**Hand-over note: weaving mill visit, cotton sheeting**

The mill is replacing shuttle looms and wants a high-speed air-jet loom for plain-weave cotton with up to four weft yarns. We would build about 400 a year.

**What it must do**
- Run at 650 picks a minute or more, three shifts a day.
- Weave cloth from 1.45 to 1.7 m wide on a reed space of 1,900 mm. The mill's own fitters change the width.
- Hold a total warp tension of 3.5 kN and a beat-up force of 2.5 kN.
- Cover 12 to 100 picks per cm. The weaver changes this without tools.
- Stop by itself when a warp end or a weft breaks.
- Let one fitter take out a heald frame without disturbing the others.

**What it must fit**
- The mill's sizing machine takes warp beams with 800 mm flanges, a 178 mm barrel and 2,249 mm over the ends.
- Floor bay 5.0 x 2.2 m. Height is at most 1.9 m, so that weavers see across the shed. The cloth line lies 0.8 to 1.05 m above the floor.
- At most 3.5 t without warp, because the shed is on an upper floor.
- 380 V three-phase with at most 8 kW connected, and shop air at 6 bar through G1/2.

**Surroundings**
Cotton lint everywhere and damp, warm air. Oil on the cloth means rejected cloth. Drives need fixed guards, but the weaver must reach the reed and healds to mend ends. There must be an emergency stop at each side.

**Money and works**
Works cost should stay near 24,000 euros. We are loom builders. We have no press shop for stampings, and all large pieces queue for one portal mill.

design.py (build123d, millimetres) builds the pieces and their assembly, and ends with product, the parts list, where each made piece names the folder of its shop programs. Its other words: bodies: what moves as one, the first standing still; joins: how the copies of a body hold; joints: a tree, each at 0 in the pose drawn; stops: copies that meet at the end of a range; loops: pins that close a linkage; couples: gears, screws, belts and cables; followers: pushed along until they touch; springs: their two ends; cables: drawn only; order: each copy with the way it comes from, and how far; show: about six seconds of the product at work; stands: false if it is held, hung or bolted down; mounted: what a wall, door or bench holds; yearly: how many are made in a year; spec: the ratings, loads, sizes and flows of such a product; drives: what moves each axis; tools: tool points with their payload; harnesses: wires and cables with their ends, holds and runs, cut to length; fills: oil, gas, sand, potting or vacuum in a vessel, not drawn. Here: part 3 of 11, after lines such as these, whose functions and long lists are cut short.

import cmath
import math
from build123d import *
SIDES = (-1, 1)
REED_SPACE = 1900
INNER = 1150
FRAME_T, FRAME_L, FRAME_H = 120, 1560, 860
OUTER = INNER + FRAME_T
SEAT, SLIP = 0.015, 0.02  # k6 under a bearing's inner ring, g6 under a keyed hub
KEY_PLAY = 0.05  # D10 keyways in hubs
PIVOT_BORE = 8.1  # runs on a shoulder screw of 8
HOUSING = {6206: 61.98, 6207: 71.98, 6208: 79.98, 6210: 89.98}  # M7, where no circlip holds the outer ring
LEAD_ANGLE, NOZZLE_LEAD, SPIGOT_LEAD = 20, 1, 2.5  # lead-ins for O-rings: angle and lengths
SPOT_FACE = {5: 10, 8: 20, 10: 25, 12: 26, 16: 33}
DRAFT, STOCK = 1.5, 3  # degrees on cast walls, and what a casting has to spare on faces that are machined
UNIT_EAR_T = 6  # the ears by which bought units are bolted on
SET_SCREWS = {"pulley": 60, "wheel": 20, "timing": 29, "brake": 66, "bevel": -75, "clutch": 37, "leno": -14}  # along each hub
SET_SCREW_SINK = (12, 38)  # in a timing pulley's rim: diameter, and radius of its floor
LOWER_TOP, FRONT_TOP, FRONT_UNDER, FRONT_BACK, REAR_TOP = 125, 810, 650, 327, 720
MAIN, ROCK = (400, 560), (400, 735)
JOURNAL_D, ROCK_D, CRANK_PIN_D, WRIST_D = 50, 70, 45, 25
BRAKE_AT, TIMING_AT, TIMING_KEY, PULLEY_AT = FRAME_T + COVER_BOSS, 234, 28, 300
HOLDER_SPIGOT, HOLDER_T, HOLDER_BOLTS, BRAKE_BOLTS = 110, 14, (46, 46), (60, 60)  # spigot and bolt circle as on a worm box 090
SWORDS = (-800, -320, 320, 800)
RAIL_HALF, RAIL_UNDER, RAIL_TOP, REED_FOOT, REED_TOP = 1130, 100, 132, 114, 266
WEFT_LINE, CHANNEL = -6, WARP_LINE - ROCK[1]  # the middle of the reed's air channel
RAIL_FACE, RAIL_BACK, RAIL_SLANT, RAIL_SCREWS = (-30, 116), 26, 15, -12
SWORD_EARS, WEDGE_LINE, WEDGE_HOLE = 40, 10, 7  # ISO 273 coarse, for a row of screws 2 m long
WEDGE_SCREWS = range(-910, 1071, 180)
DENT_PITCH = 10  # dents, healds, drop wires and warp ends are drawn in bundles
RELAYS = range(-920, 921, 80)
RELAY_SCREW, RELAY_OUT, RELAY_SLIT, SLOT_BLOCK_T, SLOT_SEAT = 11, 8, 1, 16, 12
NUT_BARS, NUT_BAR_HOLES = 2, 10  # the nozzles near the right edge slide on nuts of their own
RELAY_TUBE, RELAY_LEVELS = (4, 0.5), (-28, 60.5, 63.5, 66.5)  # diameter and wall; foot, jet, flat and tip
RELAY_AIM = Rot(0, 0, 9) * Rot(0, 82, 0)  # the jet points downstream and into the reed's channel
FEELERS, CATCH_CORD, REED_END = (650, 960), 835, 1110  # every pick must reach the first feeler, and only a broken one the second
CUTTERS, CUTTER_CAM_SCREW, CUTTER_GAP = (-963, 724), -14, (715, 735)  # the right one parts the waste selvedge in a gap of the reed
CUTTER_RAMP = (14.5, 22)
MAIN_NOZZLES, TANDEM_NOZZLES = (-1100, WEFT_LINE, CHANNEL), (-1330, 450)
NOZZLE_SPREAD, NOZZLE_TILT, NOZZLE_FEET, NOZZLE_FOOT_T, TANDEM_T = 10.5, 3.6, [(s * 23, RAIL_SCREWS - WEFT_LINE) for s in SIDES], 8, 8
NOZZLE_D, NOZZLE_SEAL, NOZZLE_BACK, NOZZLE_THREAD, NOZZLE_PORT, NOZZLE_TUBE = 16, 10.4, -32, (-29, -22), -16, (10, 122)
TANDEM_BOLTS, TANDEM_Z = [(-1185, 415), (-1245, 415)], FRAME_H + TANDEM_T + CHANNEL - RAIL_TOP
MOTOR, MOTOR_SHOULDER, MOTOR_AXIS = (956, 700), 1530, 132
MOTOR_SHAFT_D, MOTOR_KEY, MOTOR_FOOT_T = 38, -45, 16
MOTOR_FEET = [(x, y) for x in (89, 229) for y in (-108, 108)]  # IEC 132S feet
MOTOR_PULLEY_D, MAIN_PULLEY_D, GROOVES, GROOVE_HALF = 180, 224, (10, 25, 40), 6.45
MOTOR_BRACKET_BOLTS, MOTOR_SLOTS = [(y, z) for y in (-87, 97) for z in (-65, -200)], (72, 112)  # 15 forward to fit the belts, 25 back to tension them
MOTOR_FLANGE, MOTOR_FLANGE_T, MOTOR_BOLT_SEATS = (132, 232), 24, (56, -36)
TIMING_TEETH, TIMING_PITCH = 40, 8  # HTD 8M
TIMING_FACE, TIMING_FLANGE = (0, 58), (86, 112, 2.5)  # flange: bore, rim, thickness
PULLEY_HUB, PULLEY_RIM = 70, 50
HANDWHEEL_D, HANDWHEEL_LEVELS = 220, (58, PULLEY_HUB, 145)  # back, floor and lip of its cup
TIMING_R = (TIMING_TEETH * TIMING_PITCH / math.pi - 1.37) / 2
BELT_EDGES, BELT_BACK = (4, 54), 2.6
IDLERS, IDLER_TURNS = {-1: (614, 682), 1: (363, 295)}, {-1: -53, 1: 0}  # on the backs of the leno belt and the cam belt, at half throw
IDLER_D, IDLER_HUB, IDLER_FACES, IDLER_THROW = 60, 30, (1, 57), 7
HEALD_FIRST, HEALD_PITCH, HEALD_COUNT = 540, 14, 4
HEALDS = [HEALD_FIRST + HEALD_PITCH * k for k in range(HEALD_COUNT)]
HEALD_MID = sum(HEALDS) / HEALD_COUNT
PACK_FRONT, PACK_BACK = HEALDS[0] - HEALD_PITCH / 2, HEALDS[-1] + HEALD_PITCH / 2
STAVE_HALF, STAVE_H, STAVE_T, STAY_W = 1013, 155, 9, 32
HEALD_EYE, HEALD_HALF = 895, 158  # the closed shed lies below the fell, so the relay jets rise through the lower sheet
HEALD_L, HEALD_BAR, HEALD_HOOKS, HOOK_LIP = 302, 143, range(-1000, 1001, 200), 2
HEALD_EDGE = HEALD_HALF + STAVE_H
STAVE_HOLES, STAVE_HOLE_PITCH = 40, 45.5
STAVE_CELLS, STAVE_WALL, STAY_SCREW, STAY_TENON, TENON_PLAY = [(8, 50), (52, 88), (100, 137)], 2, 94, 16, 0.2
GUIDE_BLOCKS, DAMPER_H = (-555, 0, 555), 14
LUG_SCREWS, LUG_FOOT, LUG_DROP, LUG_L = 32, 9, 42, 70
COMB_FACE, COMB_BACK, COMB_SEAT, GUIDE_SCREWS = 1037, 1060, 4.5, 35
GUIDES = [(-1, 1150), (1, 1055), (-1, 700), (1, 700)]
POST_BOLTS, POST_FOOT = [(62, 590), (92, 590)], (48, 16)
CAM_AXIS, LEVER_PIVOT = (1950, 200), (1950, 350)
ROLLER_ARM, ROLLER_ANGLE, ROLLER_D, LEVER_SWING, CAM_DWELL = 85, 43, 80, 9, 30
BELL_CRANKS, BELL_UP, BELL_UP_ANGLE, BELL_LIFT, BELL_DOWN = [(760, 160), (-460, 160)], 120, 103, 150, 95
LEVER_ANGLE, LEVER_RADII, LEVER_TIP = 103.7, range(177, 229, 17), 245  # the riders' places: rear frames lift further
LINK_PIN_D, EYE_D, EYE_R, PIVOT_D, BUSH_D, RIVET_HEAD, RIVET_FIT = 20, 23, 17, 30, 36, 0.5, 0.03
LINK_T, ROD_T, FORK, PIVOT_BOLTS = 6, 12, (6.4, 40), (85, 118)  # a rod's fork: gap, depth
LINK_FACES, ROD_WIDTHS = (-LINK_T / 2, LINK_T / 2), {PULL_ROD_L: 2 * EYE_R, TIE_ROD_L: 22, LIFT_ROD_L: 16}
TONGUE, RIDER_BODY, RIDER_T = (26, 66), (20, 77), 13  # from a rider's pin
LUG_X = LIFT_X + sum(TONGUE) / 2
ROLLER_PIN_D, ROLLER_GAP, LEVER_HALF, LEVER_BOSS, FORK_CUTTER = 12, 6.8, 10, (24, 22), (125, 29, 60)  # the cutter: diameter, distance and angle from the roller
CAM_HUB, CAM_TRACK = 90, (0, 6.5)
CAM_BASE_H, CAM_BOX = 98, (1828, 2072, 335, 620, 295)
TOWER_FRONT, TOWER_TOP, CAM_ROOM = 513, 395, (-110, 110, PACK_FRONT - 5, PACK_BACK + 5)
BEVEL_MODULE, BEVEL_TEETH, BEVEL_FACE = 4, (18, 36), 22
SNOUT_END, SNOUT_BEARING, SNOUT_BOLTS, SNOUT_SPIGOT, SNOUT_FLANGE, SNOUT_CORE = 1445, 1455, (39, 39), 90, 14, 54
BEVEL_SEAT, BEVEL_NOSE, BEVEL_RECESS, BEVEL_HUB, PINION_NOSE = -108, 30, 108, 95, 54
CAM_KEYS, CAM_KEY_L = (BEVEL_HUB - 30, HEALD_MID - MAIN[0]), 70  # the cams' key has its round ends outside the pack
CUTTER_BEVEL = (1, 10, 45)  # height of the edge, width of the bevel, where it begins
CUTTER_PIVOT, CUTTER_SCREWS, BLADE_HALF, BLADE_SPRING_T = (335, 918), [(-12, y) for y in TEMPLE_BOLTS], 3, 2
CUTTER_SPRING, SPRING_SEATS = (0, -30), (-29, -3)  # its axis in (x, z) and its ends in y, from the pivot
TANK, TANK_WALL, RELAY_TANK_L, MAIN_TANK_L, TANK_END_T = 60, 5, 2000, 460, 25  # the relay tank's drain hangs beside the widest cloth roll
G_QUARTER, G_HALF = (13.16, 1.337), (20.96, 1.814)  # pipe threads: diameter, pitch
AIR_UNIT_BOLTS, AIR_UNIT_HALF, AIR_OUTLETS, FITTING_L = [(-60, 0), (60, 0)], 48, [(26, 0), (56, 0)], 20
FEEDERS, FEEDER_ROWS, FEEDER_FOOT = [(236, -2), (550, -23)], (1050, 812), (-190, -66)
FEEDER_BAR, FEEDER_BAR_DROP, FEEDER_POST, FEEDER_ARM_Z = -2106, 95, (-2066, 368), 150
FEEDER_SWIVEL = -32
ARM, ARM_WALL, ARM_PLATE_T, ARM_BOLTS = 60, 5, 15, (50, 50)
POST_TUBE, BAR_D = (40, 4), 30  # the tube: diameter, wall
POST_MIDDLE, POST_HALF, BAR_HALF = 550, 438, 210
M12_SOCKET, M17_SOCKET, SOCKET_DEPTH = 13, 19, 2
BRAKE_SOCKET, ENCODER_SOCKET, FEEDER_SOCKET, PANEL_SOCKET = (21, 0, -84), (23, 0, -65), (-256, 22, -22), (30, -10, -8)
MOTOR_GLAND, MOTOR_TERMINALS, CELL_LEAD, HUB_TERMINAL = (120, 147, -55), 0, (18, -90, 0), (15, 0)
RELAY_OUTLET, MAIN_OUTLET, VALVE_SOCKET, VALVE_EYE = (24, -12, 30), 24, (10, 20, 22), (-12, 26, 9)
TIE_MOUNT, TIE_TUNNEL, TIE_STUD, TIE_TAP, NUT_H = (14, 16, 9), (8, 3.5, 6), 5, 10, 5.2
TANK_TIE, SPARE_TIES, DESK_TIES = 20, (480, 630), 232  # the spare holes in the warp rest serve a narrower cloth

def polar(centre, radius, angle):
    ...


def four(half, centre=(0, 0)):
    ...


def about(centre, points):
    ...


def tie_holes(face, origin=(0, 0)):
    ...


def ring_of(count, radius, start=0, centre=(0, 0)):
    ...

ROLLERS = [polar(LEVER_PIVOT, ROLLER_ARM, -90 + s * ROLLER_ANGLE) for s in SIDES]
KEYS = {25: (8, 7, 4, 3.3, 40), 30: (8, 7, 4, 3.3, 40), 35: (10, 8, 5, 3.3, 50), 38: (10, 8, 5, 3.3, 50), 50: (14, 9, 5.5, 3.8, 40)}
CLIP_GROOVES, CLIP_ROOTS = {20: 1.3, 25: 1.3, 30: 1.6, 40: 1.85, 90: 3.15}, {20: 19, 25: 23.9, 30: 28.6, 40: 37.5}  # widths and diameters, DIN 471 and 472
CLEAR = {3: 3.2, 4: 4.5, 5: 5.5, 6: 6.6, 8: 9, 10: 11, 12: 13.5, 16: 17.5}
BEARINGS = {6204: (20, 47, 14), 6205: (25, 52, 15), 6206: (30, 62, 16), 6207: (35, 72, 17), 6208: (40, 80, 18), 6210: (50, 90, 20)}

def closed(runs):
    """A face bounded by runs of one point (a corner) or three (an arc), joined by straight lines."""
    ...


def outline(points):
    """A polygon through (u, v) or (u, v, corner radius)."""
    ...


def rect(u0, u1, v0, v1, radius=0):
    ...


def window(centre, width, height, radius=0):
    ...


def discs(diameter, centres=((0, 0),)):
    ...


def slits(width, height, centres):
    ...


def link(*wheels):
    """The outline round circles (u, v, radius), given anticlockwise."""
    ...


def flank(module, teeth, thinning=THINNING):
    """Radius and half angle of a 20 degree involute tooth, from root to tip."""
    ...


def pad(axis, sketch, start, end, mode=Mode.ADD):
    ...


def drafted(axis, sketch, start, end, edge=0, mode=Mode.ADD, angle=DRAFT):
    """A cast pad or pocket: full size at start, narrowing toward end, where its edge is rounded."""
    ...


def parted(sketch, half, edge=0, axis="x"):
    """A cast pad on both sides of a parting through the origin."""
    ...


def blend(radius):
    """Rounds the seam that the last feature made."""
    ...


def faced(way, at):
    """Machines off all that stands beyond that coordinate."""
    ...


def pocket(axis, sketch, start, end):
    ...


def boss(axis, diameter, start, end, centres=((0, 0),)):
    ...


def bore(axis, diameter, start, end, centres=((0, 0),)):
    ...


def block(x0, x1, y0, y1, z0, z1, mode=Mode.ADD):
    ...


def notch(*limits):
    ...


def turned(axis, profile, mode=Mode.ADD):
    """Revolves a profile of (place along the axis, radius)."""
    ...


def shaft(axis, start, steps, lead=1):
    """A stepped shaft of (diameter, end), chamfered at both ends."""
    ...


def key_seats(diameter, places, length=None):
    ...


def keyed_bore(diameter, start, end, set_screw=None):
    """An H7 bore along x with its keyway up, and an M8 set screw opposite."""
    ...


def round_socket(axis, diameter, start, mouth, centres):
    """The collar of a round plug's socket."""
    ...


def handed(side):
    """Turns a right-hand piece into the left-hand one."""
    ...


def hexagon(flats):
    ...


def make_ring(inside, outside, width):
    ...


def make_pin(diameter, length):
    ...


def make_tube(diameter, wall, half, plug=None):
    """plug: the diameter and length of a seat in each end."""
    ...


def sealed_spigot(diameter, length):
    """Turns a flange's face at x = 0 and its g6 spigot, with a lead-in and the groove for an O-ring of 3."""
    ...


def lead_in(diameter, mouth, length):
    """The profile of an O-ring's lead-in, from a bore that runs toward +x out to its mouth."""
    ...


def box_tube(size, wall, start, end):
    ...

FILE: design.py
def make_sley_rail():
    lean = (RAIL_TOP - RAIL_FACE[1]) * math.tan(math.radians(RAIL_SLANT))
    t_slot = outline([(-1, -3), (3, -3), (3, -5.5), (9, -5.5), (9, 5.5), (3, 5.5), (3, 3), (-1, 3)])
    with BuildPart() as part:
        pad("x", outline([(RAIL_FACE[0] - lean, RAIL_UNDER, 1), (RAIL_BACK, RAIL_UNDER, 2), (RAIL_BACK, RAIL_TOP, 2), (18, RAIL_TOP), (15, REED_FOOT), (-4, REED_FOOT), (-4, RAIL_TOP), (RAIL_FACE[0] + lean, RAIL_TOP, 1)]), -RAIL_HALF, RAIL_HALF)
        pocket("x", Pos(*RAIL_FACE) * Rot(0, 0, -RAIL_SLANT) * t_slot, -RAIL_HALF, RAIL_HALF)
        bore("z", 8, RAIL_UNDER, RAIL_UNDER + 24, [(x + s * SWORD_EARS, RAIL_SCREWS) for x in SWORDS for s in SIDES])
        bore("z", 6, RAIL_UNDER, REED_FOOT, [(x, WEDGE_LINE) for x in WEDGE_SCREWS])
        bore("z", 6, RAIL_TOP - 18, RAIL_TOP, about(MAIN_NOZZLES, NOZZLE_FEET))
        bore("y", 6, RAIL_BACK - TIE_TAP, RAIL_BACK, tie_holes("rail back"))
        bore("z", 6, RAIL_UNDER, RAIL_UNDER + TIE_TAP, tie_holes("rail underside"))
    return part.part


def make_reed():
    """Profile reed: the two noses of its dents form the air channel."""
    half = REED_SPACE // 2
    dent = [(2, 130), (2, 252), (-2, 252), (-2, 215), (-11, CHANNEL + 7), (-11, CHANNEL + 3), (-2, CHANNEL + 3), (-2, CHANNEL - 3), (-9, CHANNEL - 4), (-2, 160), (-2, 130)]
    with BuildPart() as part:
        pad("x", outline(dent), -half - 4, REED_END + 4)
        pad("x", outline([(-4, REED_FOOT), (5.8, REED_FOOT), (4, RAIL_TOP), (4, 136), (-4, 136)]), -half - 4, REED_END + 4)
        block(-half - 4, REED_END + 4, -5, 5, 250, REED_TOP)
        pocket("y", slits(5, 114, [(x + DENT_PITCH / 2, 193) for x in range(-half, REED_END, DENT_PITCH)]), -12, 3)
        notch(*CUTTER_GAP, -12, 3, 136, 250)
    return part.part


def make_reed_wedge():
    with BuildPart() as part:
        pad("x", outline([(5.5, REED_FOOT + 3), (15.5, REED_FOOT + 3), (18, RAIL_TOP), (4, RAIL_TOP)]), -REED_SPACE / 2, REED_END)
        bore("z", WEDGE_HOLE, REED_FOOT, RAIL_TOP, [(x, WEDGE_LINE) for x in WEDGE_SCREWS])
    return part.part


def pulley_casting(diameter, shaft_d):
    rim, core, hub = diameter / 2 + 2.75, shaft_d / 2 - STOCK, PULLEY_HUB + STOCK
    turned("x", [(-STOCK, core - 2), (-STOCK, rim + STOCK + 1.5), (PULLEY_RIM + STOCK, rim + STOCK), (PULLEY_RIM + STOCK, rim - 24), (20, rim - 26, 5), (20, 43, 5), (hub, 40), (hub, core)])


def make_v_pulley(diameter, shaft_d):
    rim = diameter / 2 + 2.75
    grooves = [p for x in GROOVES for p in ((x - GROOVE_HALF, rim), (x - 1.7, rim - 13.75), (x + 1.7, rim - 13.75), (x + GROOVE_HALF, rim))]  # SPA, 38 degrees
    with BuildPart() as part:
        pulley_casting(diameter, shaft_d)
        turned("x", [(0, 0), (0, rim), *grooves, (PULLEY_RIM, rim), (PULLEY_RIM, 55), (PULLEY_HUB, 55), (PULLEY_HUB, 0)], Mode.INTERSECT)
        keyed_bore(shaft_d, 0, PULLEY_HUB, SET_SCREWS["pulley"])
    return part.part


def make_v_belt():
    """SPA belt; its origin lies on the main shaft."""
    path = Plane.YZ * link((0, 0, MAIN_PULLEY_D / 2), (MOTOR[0] - MAIN[0], MOTOR[1] - MAIN[1], MOTOR_PULLEY_D / 2)).wire()
    start = path.edges().filter_by(GeomType.LINE)[0]
    outward = Vector(1, 0, 0).cross(start % 0.5)
    outward *= math.copysign(1, outward.dot(start @ 0.5))
    section = Plane(start @ 0, x_dir=outward, z_dir=start % 0) * outline([(2.5, -6.36), (2.5, 6.36), (-7.5, 2.9), (-7.5, -2.9)])
    with BuildPart() as part:
        sweep(section, path)
    return part.part


def make_timing_pulley(shaft_d, flanged=False):
    (start, end), (seat, _, flange) = TIMING_FACE, TIMING_FLANGE
    with BuildPart() as part:
        boss("x", 2 * TIMING_R, start + flange * flanged, end - flange * flanged)
        bore("x", 5.2, start, end, ring_of(TIMING_TEETH, TIMING_R - 0.8))  # HTD 8M grooves
        boss("x", seat, start, end)
        bore("z", SET_SCREW_SINK[0], -60, -SET_SCREW_SINK[1], [(SET_SCREWS["timing"], 0)])
        keyed_bore(shaft_d, 0, end, SET_SCREWS["timing"])
    return part.part

def make_timing_belt(side, driven):
    """The belt's back, from the main shaft past its idler; its teeth are left off"""
    with BuildPart() as part:
        for extra, mode in ((BELT_BACK, Mode.ADD), (0, Mode.SUBTRACT)):
            pad("x", link((*MAIN, TIMING_R + extra), (*IDLERS[side], extra - BELT_BACK - IDLER_D / 2), (*driven, TIMING_R + extra)), *[side * x for x in BELT_EDGES], mode)
    return part.part


def make_belt_idler():
    """Hub and roller; the hub is turned about its off-centre bolt to tension the belt, and clamped."""
    (start, end), middle = IDLER_FACES, sum(IDLER_FACES) / 2
    with BuildPart() as hub:
        shaft("x", start, [(IDLER_HUB, end)], 0.5)
        boss("x", IDLER_HUB + 12, middle - 10, middle + 10)  # the two rows of balls
        bore("x", CLEAR[10], start, end, [(0, -IDLER_THROW)])
        pocket("x", Pos(0, 9) * hexagon(6), end - 8, end)
    with BuildPart() as roller:
        shaft("x", start + 1, [(IDLER_D, end - 1)])
        bore("x", IDLER_HUB + 0.5, start, end)
        bore("x", IDLER_HUB + 12.2, middle - 10.05, middle + 10.05)
    return hub.part, roller.part


def make_pulley_flange():
    seat, rim, thickness = TIMING_FLANGE
    return make_ring(seat - 0.08, rim, thickness)


def handwheel_casting():
    rim, (back, floor, lip) = HANDWHEEL_D / 2 + STOCK, HANDWHEEL_LEVELS
    turned("x", [(-STOCK, 0), (-STOCK, 40), (back, 42, 5), (back, rim + 1.5, 3), (floor, rim + 2), (lip + STOCK, rim), (lip + STOCK, rim - 13), (floor, rim - 16, 8), (floor, 0)])


def make_handwheel():
    """A smooth cup without spokes, whose rim stands out through the guard."""
    rim, lip = HANDWHEEL_D / 2, HANDWHEEL_LEVELS[-1]
    with BuildPart() as part:
        handwheel_casting()
        turned("x", [(0, 0), (0, rim), (lip, rim, 5), (lip, 0)], Mode.INTERSECT)
        keyed_bore(JOURNAL_D, 0, PULLEY_HUB, SET_SCREWS["wheel"])
    return part.part


def make_brake_magnet():
    with BuildPart() as part:
        turned("x", [(0, 40), (0, 100), (UNIT_EAR_T, 100), (UNIT_EAR_T, 74), (35, 74), (35, 40)])
        bore("x", CLEAR[8], 0, UNIT_EAR_T, four(BRAKE_BOLTS))
        round_socket("z", M12_SOCKET, -70, BRAKE_SOCKET[2], [BRAKE_SOCKET[:2]])
    return part.part


def make_brake_armature():
    with BuildPart() as part:
        shaft("x", 35.3, [(148, 50), (76, 80)])
        keyed_bore(JOURNAL_D, 35, 80, SET_SCREWS["brake"])
    return part.part


def make_encoder():
    ears = four(BRAKE_BOLTS)[::3]
    with BuildPart() as part:
        pad("x", link(*[(*p, 11) for p in ears]), 0, UNIT_EAR_T)
        shaft("x", 0, [(110, 40)], 2)
        bore("x", 62.5, 0, 40)
        bore("x", CLEAR[8], 0, UNIT_EAR_T, ears)
        round_socket("z", M12_SOCKET, -50, ENCODER_SOCKET[2], [ENCODER_SOCKET[:2]])
    return part.part


def make_encoder_sleeve():
    with BuildPart() as part:
        shaft("x", 2, [(62, 41), (76, 80)])
        keyed_bore(JOURNAL_D, 0, 80, SET_SCREWS["brake"])
    return part.part


def make_motor():
    """IEC 132S on feet; x = 0 at the shaft's shoulder."""
    with BuildPart() as part:
        turned("x", [(0, 0), (0, 60), (10, 118, 6), (28, 118), (28, 106), (255, 106), (255, 129), (350, 129, 60), (395, 104, 12), (395, 0)])
        with BuildSketch(Plane.YZ.offset(28)):
            with PolarLocations(114, 36, -45, 270, endpoint=True):
                Rectangle(22, 4)
        extrude(amount=227)
        for s in SIDES:
            pad("x", outline([(s * 55, -85), (s * 62, -MOTOR_AXIS), (s * 132, -MOTOR_AXIS), (s * 132, MOTOR_FOOT_T - MOTOR_AXIS), (s * 84, MOTOR_FOOT_T - MOTOR_AXIS), (s * 72, -70)]), 64, 254)
        pad("y", window((120, 0), 110, 110, 12), 95, 165)  # terminal box
        pad("z", rect(77, 163, 118, 164, 4), 55, 59)  # its lid opens upward
        boss("z", 8, 59, 62, four((35, 15), (120, 141)))
        bore("z", 12, -MOTOR_AXIS, -110, MOTOR_FEET)
        pocket("x", slits(10, 10, [(y, z) for y in range(-77, 78, 14) for z in range(-77, 78, 14) if 20 < math.hypot(y, z) < 82]), 390, 395)  # fan grille
        bore("x", 40.5, 0, 60)
        bore("z", 22, MOTOR_GLAND[2], MOTOR_TERMINALS, [MOTOR_GLAND[:2]])
    return part.part


def make_motor_shaft():
    with BuildPart() as part:
        shaft("x", -80, [(MOTOR_SHAFT_D, 0), (40, 59.5)])
        key_seats(MOTOR_SHAFT_D, [MOTOR_KEY])
    return part.part


def motor_bracket_casting():
    reach, (half, depth) = MOTOR_SHOULDER - OUTER, MOTOR_FLANGE
    for s in SIDES:
        drafted("z", rect(10, reach + 250, s * 42 - 10, s * 42 + 10, 6), -20, 10 - depth, angle=1)
    pad("y", outline([(0, 0), (0, 10 - depth), (20, 10 - depth), (reach + 250, -45), (reach + 250, 0)]), -half, half, Mode.INTERSECT)
    drafted("z", rect(-2 * STOCK, MOTOR_FLANGE_T + 2 * STOCK, -half, half, 8), STOCK, -depth, angle=1)
    blend(4)
    drafted("z", outline([(10, 4 - half), (100, 4 - half, 10), (150, -70, 20), (reach, -70, 20), (reach + 50, -138, 10), (reach + 255, -138, 15), (reach + 255, 138, 15), (reach + 50, 138, 30), (10, half - 4)]), STOCK, -24, 4)
    blend(3)


def make_motor_bracket():
    """Cast knee; z = 0 is the motor's seat, x = 0 the frame's outer face."""
    with BuildPart() as part:
        motor_bracket_casting()
        faced("+z", 0)
        faced("-x", 0)
        for s in SIDES:  # seats of the bolts' heads
            pocket("y", rect(MOTOR_FLANGE_T, MOTOR_FLANGE_T + 18, -300, MOTOR_BOLT_SEATS[1], 8.99), s * MOTOR_BOLT_SEATS[0], s * 150)
        for y, z in MOTOR_BRACKET_BOLTS:  # slots tension the belts
            pocket("x", link(*[(math.copysign(end, y), z, 9) for end in MOTOR_SLOTS]), 0, MOTOR_FLANGE_T)
        bore("z", 10, -24, 0, about((MOTOR_SHOULDER - OUTER, 0), MOTOR_FEET))  # IEC 132S base
    return part.part


# ---------------------------------------------------------------- weft insertion
# Pieces on the sley's T-slot have y = 0 on its slanted face and z = 0 on the slot.

def slot_block(x0, x1, screw):
    pad("y", rect(x0, x1, -14, 14, 2), -SLOT_BLOCK_T, 0)
    bore("y", CLEAR[5], -SLOT_BLOCK_T, 0, [(screw, 0)])
    bore("y", SPOT_FACE[5], -SLOT_BLOCK_T, -SLOT_SEAT, [(screw, 0)])


def make_relay_holder():
    """Its screw draws the slit shut and so clamps the nozzle at the height and aim that are set."""
    with BuildPart() as part:
        slot_block(-4, 19, RELAY_SCREW)
        bore("z", RELAY_TUBE[0], -14, 14, [(0, -RELAY_OUT)])
        notch(0, 19, -RELAY_OUT - RELAY_SLIT / 2, -RELAY_OUT + RELAY_SLIT / 2, -14, 14)
    return part.part


def make_relay_nozzle():
    """A thin tube, pressed shut to a blade that slips between the warp ends."""
    (diameter, wall), (foot, jet, flat, tip) = RELAY_TUBE, RELAY_LEVELS
    neck, width = flat - 1.2 * diameter, math.pi * (diameter - wall) / 2 + wall
    with BuildPart() as part:
        for inset, mode in ((0, Mode.ADD), (2 * wall, Mode.SUBTRACT)):
            pad("z", discs(diameter - inset), foot, neck, mode)
            with BuildSketch(Plane.XY.offset(neck)):
                Circle((diameter - inset) / 2)
            with BuildSketch(Plane.XY.offset(flat)) as blade:
                Ellipse(wall - 0.4 * inset, (width - inset) / 2)
            loft(mode=mode)
            if not inset:
                extrude(blade.sketch, tip - flat)
        with Locations(Pos(0, 0, jet) * RELAY_AIM):
            Cylinder(0.75, diameter, align=(Align.CENTER, Align.CENTER, Align.MIN), mode=Mode.SUBTRACT)
    return part.part


def make_slot_nut():
    with BuildPart() as part:
        block(-8, 8, -5, 5, -4, 0)
        bore("z", 5, -4, 0)
    return part.part


def make_nut_bar():
    holes = [(k * RELAYS.step, 0) for k in range(NUT_BAR_HOLES)]
    with BuildPart() as part:
        block(-8, holes[-1][0] + 8, -5, 5, -4, 0)
        bore("z", 5, -4, 0, holes)
    return part.part


def make_feeler():
    with BuildPart() as part:
        slot_block(-10, 10, 0)
        pad("x", outline([(-14, 12), (-2, 12), (-5, 60, 1), (-12, 60, 2)]), -7, 7)
    return part.part


def make_cutter_cam():
    """A wedge: slid up or down on its screw, it sets the moment of the cut."""
    with BuildPart() as part:
        pad("y", rect(-24, 6, -14, 14), -SLOT_SEAT, 0)
        pad("x", outline([(0, -14), (0, 14), (-CUTTER_RAMP[1], 14), (-CUTTER_RAMP[0], -14)]), -5, 6)
        pocket("y", link(*[(CUTTER_CAM_SCREW, s * 3, CLEAR[5] / 2) for s in SIDES]), -SLOT_SEAT, 0)
    return part.part


def nozzle_seats():
    """Four nozzles aim at one point; the origin lies on the weft line. The upper ones take their air from above, the lower ones from the sides."""
    return [Pos(0, a * NOZZLE_SPREAD, b * NOZZLE_SPREAD) * Rot(0, b * NOZZLE_TILT, -a * NOZZLE_TILT) * Rot(-90 * a * (b < 0), 0, 0) for a in SIDES for b in SIDES]


def make_nozzle_block():
    foot = RAIL_TOP - CHANNEL
    with BuildPart() as part:
        pad("x", outline([(-24, foot), (24, foot), (24, 24, 10), (-24, 24, 10)]), -10, 15)
        block(-30, 30, -24, 30, foot, foot + NOZZLE_FOOT_T)
        with Locations(*nozzle_seats()):
            Cylinder(NOZZLE_D / 2, 40, rotation=(0, 90, 0), mode=Mode.SUBTRACT)
        bore("z", CLEAR[6], foot, foot + NOZZLE_FOOT_T, NOZZLE_FEET)
    return part.part


def make_main_nozzle():
    """Air enters at the side, passes the ring gap round the needle and drags the weft down the tube."""
    r, mouth, tube = NOZZLE_D / 2 + 0.015, NOZZLE_THREAD[0], NOZZLE_TUBE[0]
    passage = [(28, 2.55), (tube, 2.55), (tube, 1.75), (-5, 1.75), (-6, 4.5), (-19, 4.5), (-19, 5), (mouth, 5), (mouth, NOZZLE_SEAL / 2), *lead_in(NOZZLE_SEAL, NOZZLE_BACK, NOZZLE_LEAD)]  # M10 x 1
    with BuildPart() as part:
        turned("x", [(NOZZLE_BACK, r), (18, r), (28, 4), *passage])
        bore("z", 5, 0, r, [(NOZZLE_PORT, 0)])
    return part.part


def make_nozzle_tube():
    with BuildPart() as part:
        boss("x", 5, *NOZZLE_TUBE)
        bore("x", 3.5, *NOZZLE_TUBE)
    return part.part


def make_nozzle_needle():
    start, end = NOZZLE_THREAD
    with BuildPart() as part:
        turned("x", [(-40, 4), (-40, 7), (NOZZLE_BACK, 7), (NOZZLE_BACK, 4), (start, 4), (start, 5), (end - 0.7, 5), (end, 4.3), (end, 3), (-12, 3), (-6, 1.45), (2, 1.45), (2, 1), (-12.6, 1), (-13, 2), (-38, 2)])  # M10 x 1
    return part.part


def make_tandem_bracket():
    x, y = TANDEM_NOZZLES
    with BuildPart() as part:
        pad("z", rect(-40, 165, -55, 30, 8), 0, TANDEM_T)
        bore("z", CLEAR[10], 0, TANDEM_T, about((-x, -y), TANDEM_BOLTS))
        bore("z", 6, 0, TANDEM_T, NOZZLE_FEET)
    return part.part


def make_hose_nipple():
    with BuildPart() as part:
        turned("z", [(-3.4, 1.25), (-3.4, 2.5), (3, 2.5), (3, 2), (6, 2), (6, 2.5), (10, 1.8), (10, 1.25)])
        pad("z", hexagon(7), 0, 3)
        bore("z", 2.5, 0, 3)
    return part.part


def make_air_tank(length, valves, drain):
    """drain: the axis that points up as it is mounted."""
    with BuildPart() as part:
        box_tube((TANK, TANK), TANK_WALL, -length / 2, length / 2)
        bore("y", G_QUARTER[0], 0, TANK, [(x, 0) for x in valves])  # G1/4 ports
        bore("y", G_QUARTER[0], -TANK, 0, [(30 - length / 2, 0)])  # G1/4 inlet
        bore(drain, G_QUARTER[0], -TANK, 0, [(length / 2 - 30, 0)])
    return part.part


def make_tank_end():
    with BuildPart() as part:
        block(-TANK_END_T / 2, TANK_END_T / 2, -TANK / 2, TANK / 2, -TANK / 2, TANK / 2)
        bore("z", CLEAR[8], -TANK / 2, TANK / 2)
        bore("z", 6, -TANK / 2, TIE_TAP - TANK / 2, [(0, TANK_TIE)])
    return part.part


def make_air_valve(relay):
    """Two push-in outlets, a two-pole socket and an eye for a cable tie. A relay valve's outlets are elbows; a main valve's socket looks the other way."""
    (spread, mouth, rise), (eye, brow, middle) = RELAY_OUTLET, VALVE_EYE
    with BuildPart() as part:
        boss("z", G_QUARTER[0], -7, 0)
        pad("z", window((0, 0), 36, 36, 3), 0, 14)
        boss("z", 30, 14, 28)
        pad("z", slits(12, 12, [(s * spread, 0) for s in SIDES]), 2, rise + 6 if relay else 14)
        if relay:
            round_socket("y", 9, 0, mouth, [(s * spread, rise) for s in SIDES])
        else:
            round_socket("z", 9, 14, MAIN_OUTLET, [(s * spread, 0) for s in SIDES])
        pad("x", window(VALVE_SOCKET[1:], 15, 16, 2), -4, VALVE_SOCKET[0])
        pocket("x", window(VALVE_SOCKET[1:], 11, 12, 2), VALVE_SOCKET[0] - SOCKET_DEPTH, VALVE_SOCKET[0])
        pad("z", rect(eye - 6, eye + 6, 14, brow, 2), middle - 4, middle + 4)
        notch(eye - 3.5, eye + 3.5, brow - 6, brow - 3, 0, 2 * middle)
        handed(1 if relay else -1)
    return part.part


def make_air_fitting(port, tube, key=None):
    with BuildPart() as part:
        shaft("z", -7, [(port[0], 0), (tube + 7, FITTING_L)], 0.5)
        pad("z", hexagon(tube + 9), 0, 7)
        if key:  # a hexagon key screws it in where a spanner has no room
            pocket("z", hexagon(key), -7, FITTING_L)
        else:
            bore("z", tube - 3, -7, FITTING_L)
    return part.part


def make_air_unit():
    """Filter and two regulators on a wall bracket; x = 0 on the frame."""
    with BuildPart() as part:
        pad("x", window((0, 0), 145, 40, 5), 0, UNIT_EAR_T)
        block(UNIT_EAR_T, 70, -AIR_UNIT_HALF, AIR_UNIT_HALF, -25, 25)
        boss("z", 50, -140, -25, [(40, -20)])
        boss("z", 36, 25, 80, [(40, -24), (40, 24)])
        boss("x", 40, 70, 85, [(-24, 0), (24, 0)])
        bore("x", CLEAR[8], 0, UNIT_EAR_T, AIR_UNIT_BOLTS)
        bore("y", G_HALF[0], -AIR_UNIT_HALF, -30, [(40, 0)])  # G1/2 port
        bore("y", G_QUARTER[0], AIR_UNIT_HALF - 12, AIR_UNIT_HALF, AIR_OUTLETS)
    return part.part


def make_feeder_body():
    """x = 0 lies 10 in front of the drum's face."""
    with BuildPart() as part:
        pad("x", window((0, 8), 116, 148, 42), -250, -130)
        fillet(part.faces().sort_by(Axis.X)[0].edges(), 22)
        turned("x", [(-135, 0), (-135, 55), (-118, 86, 6), (-107, 86), (-107, 0)])
        bore("x", 20.5, -150, -107)
        bore("x", 28.5, -150, -139.8)
        bore("z", 10, FEEDER_FOOT[1], FEEDER_FOOT[1] + 22, [(FEEDER_FOOT[0], 0)])
        round_socket("x", M17_SOCKET, -245, FEEDER_SOCKET[0], [(s * FEEDER_SOCKET[1], FEEDER_SOCKET[2]) for s in SIDES])
    return part.part


def make_feeder_rotor():
    with BuildPart() as part:
        turned("x", [(-149.8, 0), (-149.8, 14), (-140, 14), (-140, 10), (-106, 10), (-106, 82), (-74, 82, 4), (-74, 72), (-88, 60), (-88, 10), (-60, 10), (-60, 14), (-50.2, 14), (-50.2, 0)])
    return part.part


def make_feeder_drum():
    with BuildPart() as part:
        turned("x", [(-86, 0), (-86, 58), (-66, 54), (-10, 52, 6), (-10, 0)])
        bore("x", 7, -64, -10, ring_of(12, 53, 15))
        bore("x", 20.5, -86, -50)
        bore("x", 28.5, -60.2, -50)
        bore("z", 4, 48, 60, [(-20, 0)])
    return part.part


def make_feeder_nose():
    with BuildPart() as part:
        turned("x", [(-10, 0), (-10, 43), (2, 40, 4), (4, 16), (12, 13, 2), (12, 0)])
    return part.part


def make_feeder_head():
    with BuildPart() as part:
        pad("y", outline([(-160, 86), (-55, 86), (-55, 122), (-78, 140), (-106, 140)]), -42, 42)
        fillet(part.edges().filter_by_position(Axis.Z, 90, 150), 12)
    return part.part


def make_feeder_stopper():
    with BuildPart() as part:
        pad("y", outline([(-55, 57), (14, 57, 6), (20, 92, 6), (-20, 96), (-24, 114, 3), (-55, 114)]), -27, 27)
        boss("z", 4, 48, 58, [(-20, 0)])  # the pin that holds back the weft
    return part.part


def make_feeder_clamp():
    """Slides on the bar; the feeder swivels on its bolt."""
    top = FEEDER_BAR_DROP + FEEDER_FOOT[1]
    with BuildPart() as part:
        pad("y", rect(-50, 25, top - 50, top, 5), -18, 18)
        bore("y", 30, -18, 18)
        bore("z", CLEAR[10], top - 50, top, [(FEEDER_SWIVEL, 0)])
        bore("x", 8, 0, 25)
    return part.part


def make_cross_clamp():
    """Origin on the bar, in line with the post."""
    post = FEEDER_POST[0] - FEEDER_BAR
    with BuildPart() as part:
        pad("z", rect(-25, post + 30, -30, 30, 6), -28, 28)
        bore("y", 30, -30, 30)
        bore("z", 40, -28, 28, [(post, 0)])
        bore("x", 8, -25, 0)
        bore("x", 8, post, post + 30)
    return part.part


def make_drain_cock():
    with BuildPart() as part:
        shaft("z", -5, [(G_QUARTER[0], 0), (9, 14), (16, 20)], 0.5)
        pad("z", hexagon(17), 0, 7)
        bore("z", 3, 10, 20)
    return part.part


def make_feeder_arm():
    post = -FEEDER_POST[0] - OUTER
    with BuildPart() as part:
        box_tube((ARM, ARM), ARM_WALL, ARM_PLATE_T, post + 45)
        bore("z", POST_TUBE[0] + 0.2, -ARM, ARM, [(post, 0)])
        bore("y", 6, -ARM, 0, [(-x, z) for x, z in tie_holes("feeder arm", (-OUTER, FEEDER_ARM_Z))])
    return part.part


def make_cutter_body():
    """The fixed blade with its foot; its origin lies on the pivot, in the moving blade's middle."""
    with BuildPart() as part:
        pad("x", outline([(-100, 2), (-42, 2, 4), (-42, -38), (-25, -38), (-25, -20, 4), (12, -20, 5), (25, -12, 6), (65, -8), (65, 0), (18, 0, 4), (10, 14, 3), (-100, 14)]), -10, -BLADE_HALF)
        block(-24, -BLADE_HALF, -100, -47, 2, 14)
        block(-4, 7, -42, -25, -38, -6)  # spring seat and stop
        bore("y", 10.5, SPRING_SEATS[0], -20, [CUTTER_SPRING])
        bore("x", 6, -10, -BLADE_HALF)
        bore("z", CLEAR[8], 2, 14, about((0, -CUTTER_PIVOT[0]), CUTTER_SCREWS))
    return part.part


def make_cutter_blade():
    """A wave spring on its pivot presses it against the fixed blade; the tab on its tail holds the return spring."""
    (edge, rise, start), seat, z = CUTTER_BEVEL, SPRING_SEATS[1], CUTTER_SPRING[1]
    tab = [(seat, z + 2), (seat - 4, z + 2, 1), (seat - 4, z - 2, 1), (seat, z - 2)]
    with BuildPart() as part:
        pad("x", outline([(-37, -6), (-9, -6), (seat, -14), *tab, (seat, -48, 5), (18, -68, 5), (28, -68, 4.9), (28, -58, 4.9), (12, -42, 8), (12, 2), (65, 8), (64, 12), (8, 14, 5), (-37, 5)]), -BLADE_HALF, BLADE_HALF)
        pocket("y", outline([(-BLADE_HALF, edge), (BLADE_HALF, edge), (BLADE_HALF, edge + rise)]), start, 66)
        bore("x", PIVOT_BORE, -BLADE_HALF, BLADE_HALF)
    return part.part


# ---------------------------------------------------------------- shedding

def make_stave():
    """Aluminium section; z = 0 is the edge toward the healds, whose hooks slide into its T-slot."""
    inside = STAVE_T / 2 - STAVE_WALL
    with BuildPart() as part:
        pad("x", rect(-STAVE_T / 2, STAVE_T / 2, 0, STAVE_H, 1), -STAVE_HALF, STAVE_HALF)
        for section in (rect(-1.5, 1.5, 0, HOOK_LIP), rect(-inside, inside, HOOK_LIP, HOOK_LIP + 3), *[rect(-inside, inside, *cell, 1) for cell in STAVE_CELLS]):
            pocket("x", section, -STAVE_HALF, STAVE_HALF)
        bore("y", 13, -5, 5, [((k - (STAVE_HOLES - 1) / 2) * STAVE_HOLE_PITCH, 27) for k in range(STAVE_HOLES)])
        for s in SIDES:
            bore("x", 5, s * STAVE_HALF, s * (STAVE_HALF - 20), [(0, STAY_SCREW)])
        bore("z", 5, STAVE_H - 14, STAVE_H, [(a * LUG_X + b * LUG_SCREWS, 0) for a in SIDES for b in SIDES])
    return part.part


def make_side_stay():
    """A tenon in each stave keeps the frame square."""
    screws, (low, high), inside = [s * (HEALD_HALF + STAY_SCREW) for s in SIDES], STAVE_CELLS[-1], (STAVE_T - TENON_PLAY) / 2 - STAVE_WALL
    with BuildPart() as part:
        block(0, STAY_W, -STAVE_T / 2, STAVE_T / 2, -HEALD_EDGE, HEALD_EDGE)
        bore("x", CLEAR[5], 0, STAY_W, [(0, z) for z in screws])
        pocket("y", slits(20, 11, [(STAY_W, z) for z in screws]), -5, 5)
        for s in SIDES:
            block(-STAY_TENON, 0, -inside, inside, s * (HEALD_HALF + low + 1), s * (HEALD_HALF + high - 1))
    return part.part


def make_heald_set():
    """Flat steel healds on their two carrier bars, which hang in the staves by slide hooks."""
    head = HEALD_HALF + HOOK_LIP
    with BuildPart() as part:
        block(-1003, 1003, -1.4, 1.4, -HEALD_L / 2, HEALD_L / 2)
        pad("y", slits(2 * STAVE_HALF - 1, 16, [(0, s * HEALD_BAR) for s in SIDES]), -1.4, 1.4)
        pad("y", slits(16, head - HEALD_BAR, [(x, s * (head + HEALD_BAR) / 2) for x in HEALD_HOOKS for s in SIDES]), -1.4, 1.4)
        pad("y", slits(16, 2.8, [(x, s * (head + 1.4)) for x in HEALD_HOOKS for s in SIDES]), -2.4, 2.4)
        pocket("y", slits(5, 2 * HEALD_BAR - 16, [(x + DENT_PITCH / 2, 0) for x in range(-1000, 1000, DENT_PITCH)]), -2, 2)
    return part.part


def make_damper_strip():
    with BuildPart() as part:
        pad("x", rect(-STAVE_T / 2, STAVE_T / 2, 0, DAMPER_H, 1), -890, 890)
    return part.part


def make_guide_block():
    """Beech rider that keeps neighbouring frames apart; z = 0 on the stave's edge."""
    half = 23.5
    with BuildPart() as part:
        pad("x", outline([(-6.5, -91), (6.5, -91), (6.8, -80), (6.8, 70), (5, 80), (-5, 80), (-6.8, 70), (-6.8, -80)]), -half, half)
        pocket("x", rect(-STAVE_T / 2, STAVE_T / 2, -100, DAMPER_H + 2.5, 3.5), -half, half)
    return part.part


def make_frame_lug():
    """Its tongue is clamped in a lift rod's rider, which sets the frame's height and lets it go; z = 0 on the stave."""
    edge = (TONGUE[1] - TONGUE[0]) / 2
    half = [(LUG_SCREWS, 0), (LUG_SCREWS, -LUG_FOOT), (edge, -LUG_FOOT, 3.5), (edge, -LUG_L, 4)]
    with BuildPart() as part:
        block(-LUG_SCREWS - 8, LUG_SCREWS + 8, -STAVE_T / 2, STAVE_T / 2, -LUG_FOOT, 0)
        pad("y", outline([(s * x, *rest) for s in SIDES for x, *rest in half[::-s]]), *LINK_FACES)
        bore("z", CLEAR[5], -LUG_FOOT, 0, [(s * LUG_SCREWS, 0) for s in SIDES])
    return part.part


def make_rider():
    """A rod's eye that slides on a cam lever's arm or a frame's lug and is clamped there; origin on the pin."""
    with BuildPart() as part:
        boss("y", 2 * EYE_R, *LINK_FACES)
        block(0, RIDER_BODY[0], *LINK_FACES, -EYE_R, EYE_R)
        block(*RIDER_BODY, -RIDER_T / 2, RIDER_T / 2, -EYE_R, EYE_R)
        bore("y", EYE_D, *LINK_FACES)
        notch(TONGUE[0], TONGUE[1] + 0.1, -LINK_T / 2 - 0.05, LINK_T / 2 + 0.05, -EYE_R, EYE_R)
        bore("x", 8, TONGUE[1], RIDER_BODY[1])
    return part.part


def make_guide_comb():
    """x = 0 on its back."""
    with BuildPart() as part:
        block(COMB_FACE - COMB_BACK, 0, -38, 38, -60, 60)
        pocket("x", slits(STAVE_T + 0.4, 120, [(y - HEALD_MID, 0) for y in HEALDS]), COMB_FACE - COMB_BACK, STAVE_HALF + STAY_W + 0.3 - COMB_BACK)
        screws = [(0, s * GUIDE_SCREWS) for s in SIDES]
        bore("x", CLEAR[8], -30, 0, screws)
        bore("x", 17, -30, -COMB_SEAT, screws)
    return part.part


def make_tube_plug(diameter, wall):
    """z = 0 on the tube's end."""
    with BuildPart() as part:
        turned("z", [(-12, 0), (-12, diameter / 2 - wall - 1), (-10, diameter / 2 - wall + 0.02), (0, diameter / 2 - wall + 0.02), (0, diameter / 2), (4, diameter / 2, 3), (4, 0)])
    return part.part


def make_feeder_post():
    return make_tube(*POST_TUBE, POST_HALF)


def make_feeder_bar():
    with BuildPart() as part:
        shaft("x", -BAR_HALF, [(BAR_D, BAR_HALF)], 2)
    return part.part


def guide_bracket_casting():
    middle = (COMB_BACK - INNER) / 2
    for end in (2 * middle - STOCK, STOCK):
        drafted("x", window((0, 0), 77, 121, 6), middle, end)
        drafted("x", window((0, 0), 56, 44, 8), end, middle, mode=Mode.SUBTRACT)


def make_guide_bracket():
    with BuildPart() as part:
        guide_bracket_casting()
        faced("-x", COMB_BACK - INNER)
        faced("+x", 0)
        bore("x", CLEAR[8], COMB_BACK - INNER, 0, [(0, s * GUIDE_SCREWS) for s in SIDES])
        bore("y", 16, -40, 40, [(-68, 10), (-24, 10)])
    return part.part


def guide_post_casting(side):
    low = -STOCK - 2
    shape = [(510, low), (600, low), (600, 360, 6), (510, 360, 6)] if side > 0 else [(572, low), (612, low), (612, 352, 6), (510, 352, 6), (510, 250, 6), (572, 238, 6)]
    drafted("x", Pos(-HEALD_MID, 0) * outline(shape), -STOCK, 36, 3)
    drafted("x", rect(568 - HEALD_MID, 616 - HEALD_MID, low - 1, 22, 6), -STOCK, 110)
    blend(2)


def make_guide_post(side):
    """Stands on the side frame; the left one has an overhanging head."""
    bolts = about((0, -HEALD_MID), POST_BOLTS)
    with BuildPart() as part:
        guide_post_casting(side)
        faced("-x", 0)
        faced("-z", 0)
        notch(POST_FOOT[0], 120, 0, 60, POST_FOOT[1], 25)
        bore("z", CLEAR[10], 0, POST_FOOT[1], bolts)
        bore("x", 8, 0, 26, [(0, dict(GUIDES[:2])[side] - FRAME_H + s * GUIDE_SCREWS) for s in SIDES])
        handed(side)
    return part.part


def rod_blank(length):
    half = ROD_WIDTHS[length] / 2
    lower, upper = ([(x, s * (half + 30), -30) for x in (50, length - 50)[::-s] if half < EYE_R] for s in SIDES)
    pad("y", link((0, 0, EYE_R), *lower, (length, 0, EYE_R), *upper), -ROD_T / 2, ROD_T / 2)
    bore("y", LINK_PIN_D, -ROD_T, ROD_T, [(0, 0), (length, 0)])


def make_rod(length):
    """Forked at both ends, so that its pins are in double shear."""
    gap, depth = FORK
    with BuildPart() as part:
        rod_blank(length)
        pocket("z", Sketch([window((x, 0), 2 * depth, gap, 3.1) for x in (0, length)]), -EYE_R, EYE_R)
    return part.part


def make_riveted_pin(diameter):
    """Pressed through both cheeks of a fork and spun over at each end."""
    with BuildPart() as part:
        boss("y", diameter + RIVET_FIT, -ROD_T / 2, ROD_T / 2)
        for s in SIDES:
            boss("y", diameter + 2, s * ROD_T / 2, s * (ROD_T / 2 + RIVET_HEAD))
    return part.part


def make_bell_crank():
    pins = [polar((0, 0), BELL_UP, BELL_UP_ANGLE), (-BELL_LIFT, 0), (0, -BELL_DOWN)]
    with BuildPart() as part:
        pad("y", link((0, 0, 34), (*pins[0], EYE_R), (-70, 62, -35), (*pins[1], EYE_R), (-56, -58, -30), (*pins[2], EYE_R)), *LINK_FACES)
        bore("y", BUSH_D, *LINK_FACES)
        bore("y", EYE_D, *LINK_FACES, pins)
    return part.part


def pivot_casting():
    foot = LOWER_TOP - BELL_CRANKS[0][1]
    parted(outline([(-STOCK, foot - STOCK), (135, foot - STOCK), (135, foot + 22, 5), (40, foot + 22, 12), (40, 26, 6), (-STOCK, 26)]), 28)


def make_pivot_bracket():
    """Origin on the bell cranks' shaft, at the face toward them."""
    foot, bolts = LOWER_TOP - BELL_CRANKS[0][1], [(0, y) for y in PIVOT_BOLTS]
    with BuildPart() as part:
        pivot_casting()
        faced("-z", foot)
        faced("-y", 0)
        bore("y", PIVOT_D, 0, 46)
        bore("z", 8, 0, 26, [(0, 20)])
        bore("z", CLEAR[10], foot, 0, bolts)
        bore("z", SPOT_FACE[10], foot + 20, 0, bolts)
    return part.part


def lever_outline():
    (near, far), (left, right) = TONGUE, about((-LEVER_PIVOT[0], -LEVER_PIVOT[1]), ROLLERS)
    arm = [(far - 60, 141, 60), (far - 3, LEVER_TIP - 3, 3), (near + 3, LEVER_TIP - 3, 3), (near - 30, 156, -30)]
    return link((*left, 12), (0, -78, -30), (*right, 12), *[(*polar(polar((0, 0), along, LEVER_ANGLE), aside, LEVER_ANGLE - 90), r) for aside, along, r in arm])


def fork_cuts(side):
    """The centres of the two arcs that bound a roller's fork."""
    (_, distance, spread), way = FORK_CUTTER, -90 + side * ROLLER_ANGLE
    return [polar(polar((0, 0), ROLLER_ARM, way), distance, way + s * spread) for s in SIDES]

def make_cam_lever():
    """Each roller runs between two cheeks, one to each side of the lever's middle."""
    with BuildPart() as part:
        block(-200, 200, *LINK_FACES, -100, 300)
        for s in SIDES:
            block(s * LEVER_BOSS[0], s * 100, 0, s * LEVER_HALF, -100, LEVER_BOSS[1])
        pad("y", lever_outline(), -LEVER_HALF, LEVER_HALF, Mode.INTERSECT)
        bore("y", BUSH_D, *LINK_FACES)
        for s, roller in zip(SIDES, about((-LEVER_PIVOT[0], -LEVER_PIVOT[1]), ROLLERS)):
            for centre in fork_cuts(s):
                bore("y", FORK_CUTTER[0], 0, s * ROLLER_GAP, [centre])
            bore("y", ROLLER_PIN_D, -LEVER_HALF, LEVER_HALF, [roller])
            for face, way in ((LEVER_HALF, s), (LINK_T / 2, -s)):
                bore("y", ROLLER_PIN_D + 3, way * face, way * (face - RIVET_HEAD), [roller])
    return part.part


def make_bell_crank_shaft():
    return make_pin(PIVOT_D - 0.04, PACK_BACK - PACK_FRONT + 80)


def make_lever_shaft():
    return make_pin(PIVOT_D - 0.04, CAM_BOX[3] - TOWER_FRONT)


def make_cam_roller():
    """Inner and outer ring of a yoke track roller."""
    with BuildPart() as hub:
        shaft("y", 0, [(40, ROLLER_GAP)], 0.3)
        boss("y", 50, 0.9, ROLLER_GAP - 0.9)  # the row of rollers
        bore("y", ROLLER_PIN_D + 0.03, 0, ROLLER_GAP)
    with BuildPart() as ring:
        shaft("y", 0.3, [(ROLLER_D, ROLLER_GAP - 0.3)], 0.1)
        bore("y", 40.4, 0, ROLLER_GAP)
        bore("y", 50.04, 0.85, ROLLER_GAP - 0.85)
    return hub.part, ring.part


def lever_swing(angle):
    """Harmonic rise and fall with a dwell at each end; the frames cross at 0 and 180 degrees of the cam."""
    from_crossing = math.degrees(math.asin(math.sin(math.radians(angle))))
    return LEVER_SWING * math.sin(math.pi / 2 * max(-1, min(1, from_crossing / (90 - CAM_DWELL / 2))))


def cam_track(side, play):
    def roller(angle):
        centre = polar(LEVER_PIVOT, ROLLER_ARM, -90 + side * ROLLER_ANGLE + lever_swing(angle))
        return (complex(*centre) - complex(*CAM_AXIS)) * cmath.rect(1, math.radians(angle))

    points = []
    for angle in range(0, 360, 3):
        along = roller(angle + 0.01) - roller(angle - 0.01)
        spot = roller(angle) + 1j * along / abs(along) * (ROLLER_D / 2 + play)
        points.append((spot.real, spot.imag))
    with BuildSketch() as sketch:
        with BuildLine():
            Spline(*points, periodic=True)
        make_face()
    return sketch.sketch


def make_cam():
    """Conjugate pair for plain weave: one track lifts, its mate returns. Two keyways give both phases."""
    with BuildPart() as part:
        boss("y", CAM_HUB, -HEALD_PITCH / 2, HEALD_PITCH / 2)
        pad("y", cam_track(1, 0), *CAM_TRACK)
        pad("y", cam_track(-1, 0.15), *[-y for y in CAM_TRACK])
        bore("y", 35, -7, 7)
        pocket("y", window((0, 0), 35 + 2 * KEYS[35][3], KEYS[35][0] + KEY_PLAY), -7, 7)
    return part.part


def make_camshaft():
    """x = 0 where the input shaft's axis crosses it."""
    start, end, seat = CAM_BOX[2] - MAIN[0], CAM_BOX[3] - MAIN[0], BEARINGS[6207][2]
    with BuildPart() as part:
        shaft("x", start, [(35 + SEAT, start + seat), (35, PACK_BACK - MAIN[0]), (44, end - seat), (35 + SEAT, end)])  # shaft seats 6207
        key_seats(35, CAM_KEYS[:1])
        key_seats(35, CAM_KEYS[1:], CAM_KEY_L)
    return part.part


def make_cam_spacer():
    with BuildPart() as part:
        boss("x", 54, BEVEL_HUB, PACK_FRONT - MAIN[0])
        keyed_bore(35, BEVEL_HUB, PACK_FRONT - MAIN[0])
    return part.part


def bevel_teeth(teeth, mate, start):
    """Straight bevel teeth on their root cone: apex at the origin, wheel toward -x, first tooth at start from +z."""
    cone = math.atan2(teeth, mate)
    pitch, back = BEVEL_MODULE * teeth / 2, BEVEL_MODULE * mate / 2
    toe = 1 - BEVEL_FACE / math.hypot(pitch, back)
    virtual = pitch / math.cos(cone)

    def on_cone(height, scale):
        return (height * math.sin(cone) - back) * scale, (pitch + height * math.cos(cone)) * scale

    half = [polar((-virtual, -0.1), r, angle) for r, angle in flank(BEVEL_MODULE, teeth / math.cos(cone))]
    half = [(half[0][0] - 1, half[0][1]), *half[1:]]
    other = [(h, -w) for h, w in half[::-1]]
    runs = [run for run in (half[:-3], half[-3:], other[:3], other[3:]) if run]
    heel, nose = on_cone(-1.25 * BEVEL_MODULE, 1.02), on_cone(-1.25 * BEVEL_MODULE, toe - 0.02)
    turned("x", [(heel[0] - 6, 0), (heel[0] - 6, heel[1]), heel, nose, (nose[0], 0)])
    tooth = Solid.make_loft([closed([[(on_cone(h, k)[0], w * k, on_cone(h, k)[1]) for h, w in run] for run in runs]).outer_wire() for k in (1, toe)], True)
    add([Rot(start + 360 * k / teeth, 0, 0) * tooth for k in range(teeth)])


def make_cam_sleeve():
    """Holds the bevel wheel off the front bearing."""
    return make_ring(35.1, 44, MAIN[0] + BEVEL_NOSE - CAM_BOX[2] - BEARINGS[6207][2])


def make_bevel_wheel():
    with BuildPart() as part:
        bevel_teeth(*BEVEL_TEETH[::-1], 0)
        boss("x", 62, -BEVEL_HUB, -42)
        bore("x", BEVEL_RECESS, -BEVEL_NOSE, 0)
        keyed_bore(35, -BEVEL_HUB, 0, SET_SCREWS["bevel"])
    return part.part


def make_bevel_pinion():
    """Cut on the cam box's input shaft."""
    end, snout, seat = INNER + TIMING_AT - CAM_AXIS[0], SNOUT_END - CAM_AXIS[0], SNOUT_BEARING - CAM_AXIS[0]
    with BuildPart() as part:
        bevel_teeth(*BEVEL_TEETH, 0)
        faced("+x", -PINION_NOSE)
        shaft("x", end, [(30 - SLIP, snout - 2), (30 + SEAT, seat - CLIP_GROOVES[30]), (CLIP_ROOTS[30], seat), (30 + SEAT, seat + 16), (30 - SLIP, BEVEL_SEAT), (30 + SEAT, BEVEL_SEAT + 16), (38, -76)])  # DIN 471 groove, shaft seats 6206
        key_seats(30, [end + TIMING_KEY])
    return part.part


def input_casting():
    """Without its cored bore."""
    end, nose = SNOUT_END - CAM_BOX[0] - STOCK, CAM_AXIS[0] + BEVEL_SEAT + 16 - CAM_BOX[0] + STOCK
    back, spigot = -SNOUT_FLANGE - STOCK, SNOUT_SPIGOT / 2 + STOCK
    turned("x", [(end - 2, 0), (end, 40), (back - 2, 40, 3), (back, 65), (STOCK, 65), (STOCK + 1.5, spigot, 3), (nose, spigot), (nose + 2.5, 0)])


def make_input_housing():
    """x = 0 on the cam box's wall."""
    end, seat = SNOUT_END - CAM_BOX[0], CAM_AXIS[0] + BEVEL_SEAT - CAM_BOX[0]
    with BuildPart() as part:
        input_casting()
        faced("-x", end)
        turned("x", [(-30, 41), (-SNOUT_FLANGE, 41, 1), (-SNOUT_FLANGE, 70), (-30, 70)], Mode.SUBTRACT)
        sealed_spigot(SNOUT_SPIGOT, seat + 16)
        bore("x", SNOUT_CORE, end, seat)
        bore("x", HOUSING[6206], end, SNOUT_BEARING + 16 - CAM_BOX[0])  # housing seats 6206
        bore("x", HOUSING[6206], seat, seat + 16)
        bore("x", CLEAR[8], -SNOUT_FLANGE, 0, four(SNOUT_BOLTS))
    return part.part


def cam_box_levels():
    """Underside, rim of the gear room and top of the lever tower, from the camshaft."""
    return [z - CAM_AXIS[1] for z in (CAM_BASE_H, CAM_BOX[4], TOWER_TOP)]


def cam_box_body():
    half, (y0, y1), (floor, rim, top) = CAM_BOX[1] - CAM_AXIS[0] + 6, CAM_BOX[2:4], cam_box_levels()
    drafted("z", rect(-half, half, y0 - 6, y1 - 10, 10), floor - STOCK, rim + STOCK, angle=1)
    drafted("z", rect(-half, half, TOWER_FRONT - 5, y1 - 10, 10), floor - STOCK, top + STOCK, angle=1)
    drafted("z", rect(-114, 114, y1 - 30, y1 + 6, 8), floor - STOCK, top + STOCK, angle=1)
    blend(3)
    drafted("z", rect(-half - 36, half + 36, 476, y1 - 20, 10), floor - STOCK, floor + 20, 3)
    blend(2)
    drafted("z", rect(*CAM_ROOM[:2], y0 + 14, TOWER_FRONT - 12, 12), rim + STOCK, floor + 10, 6, Mode.SUBTRACT, 1)
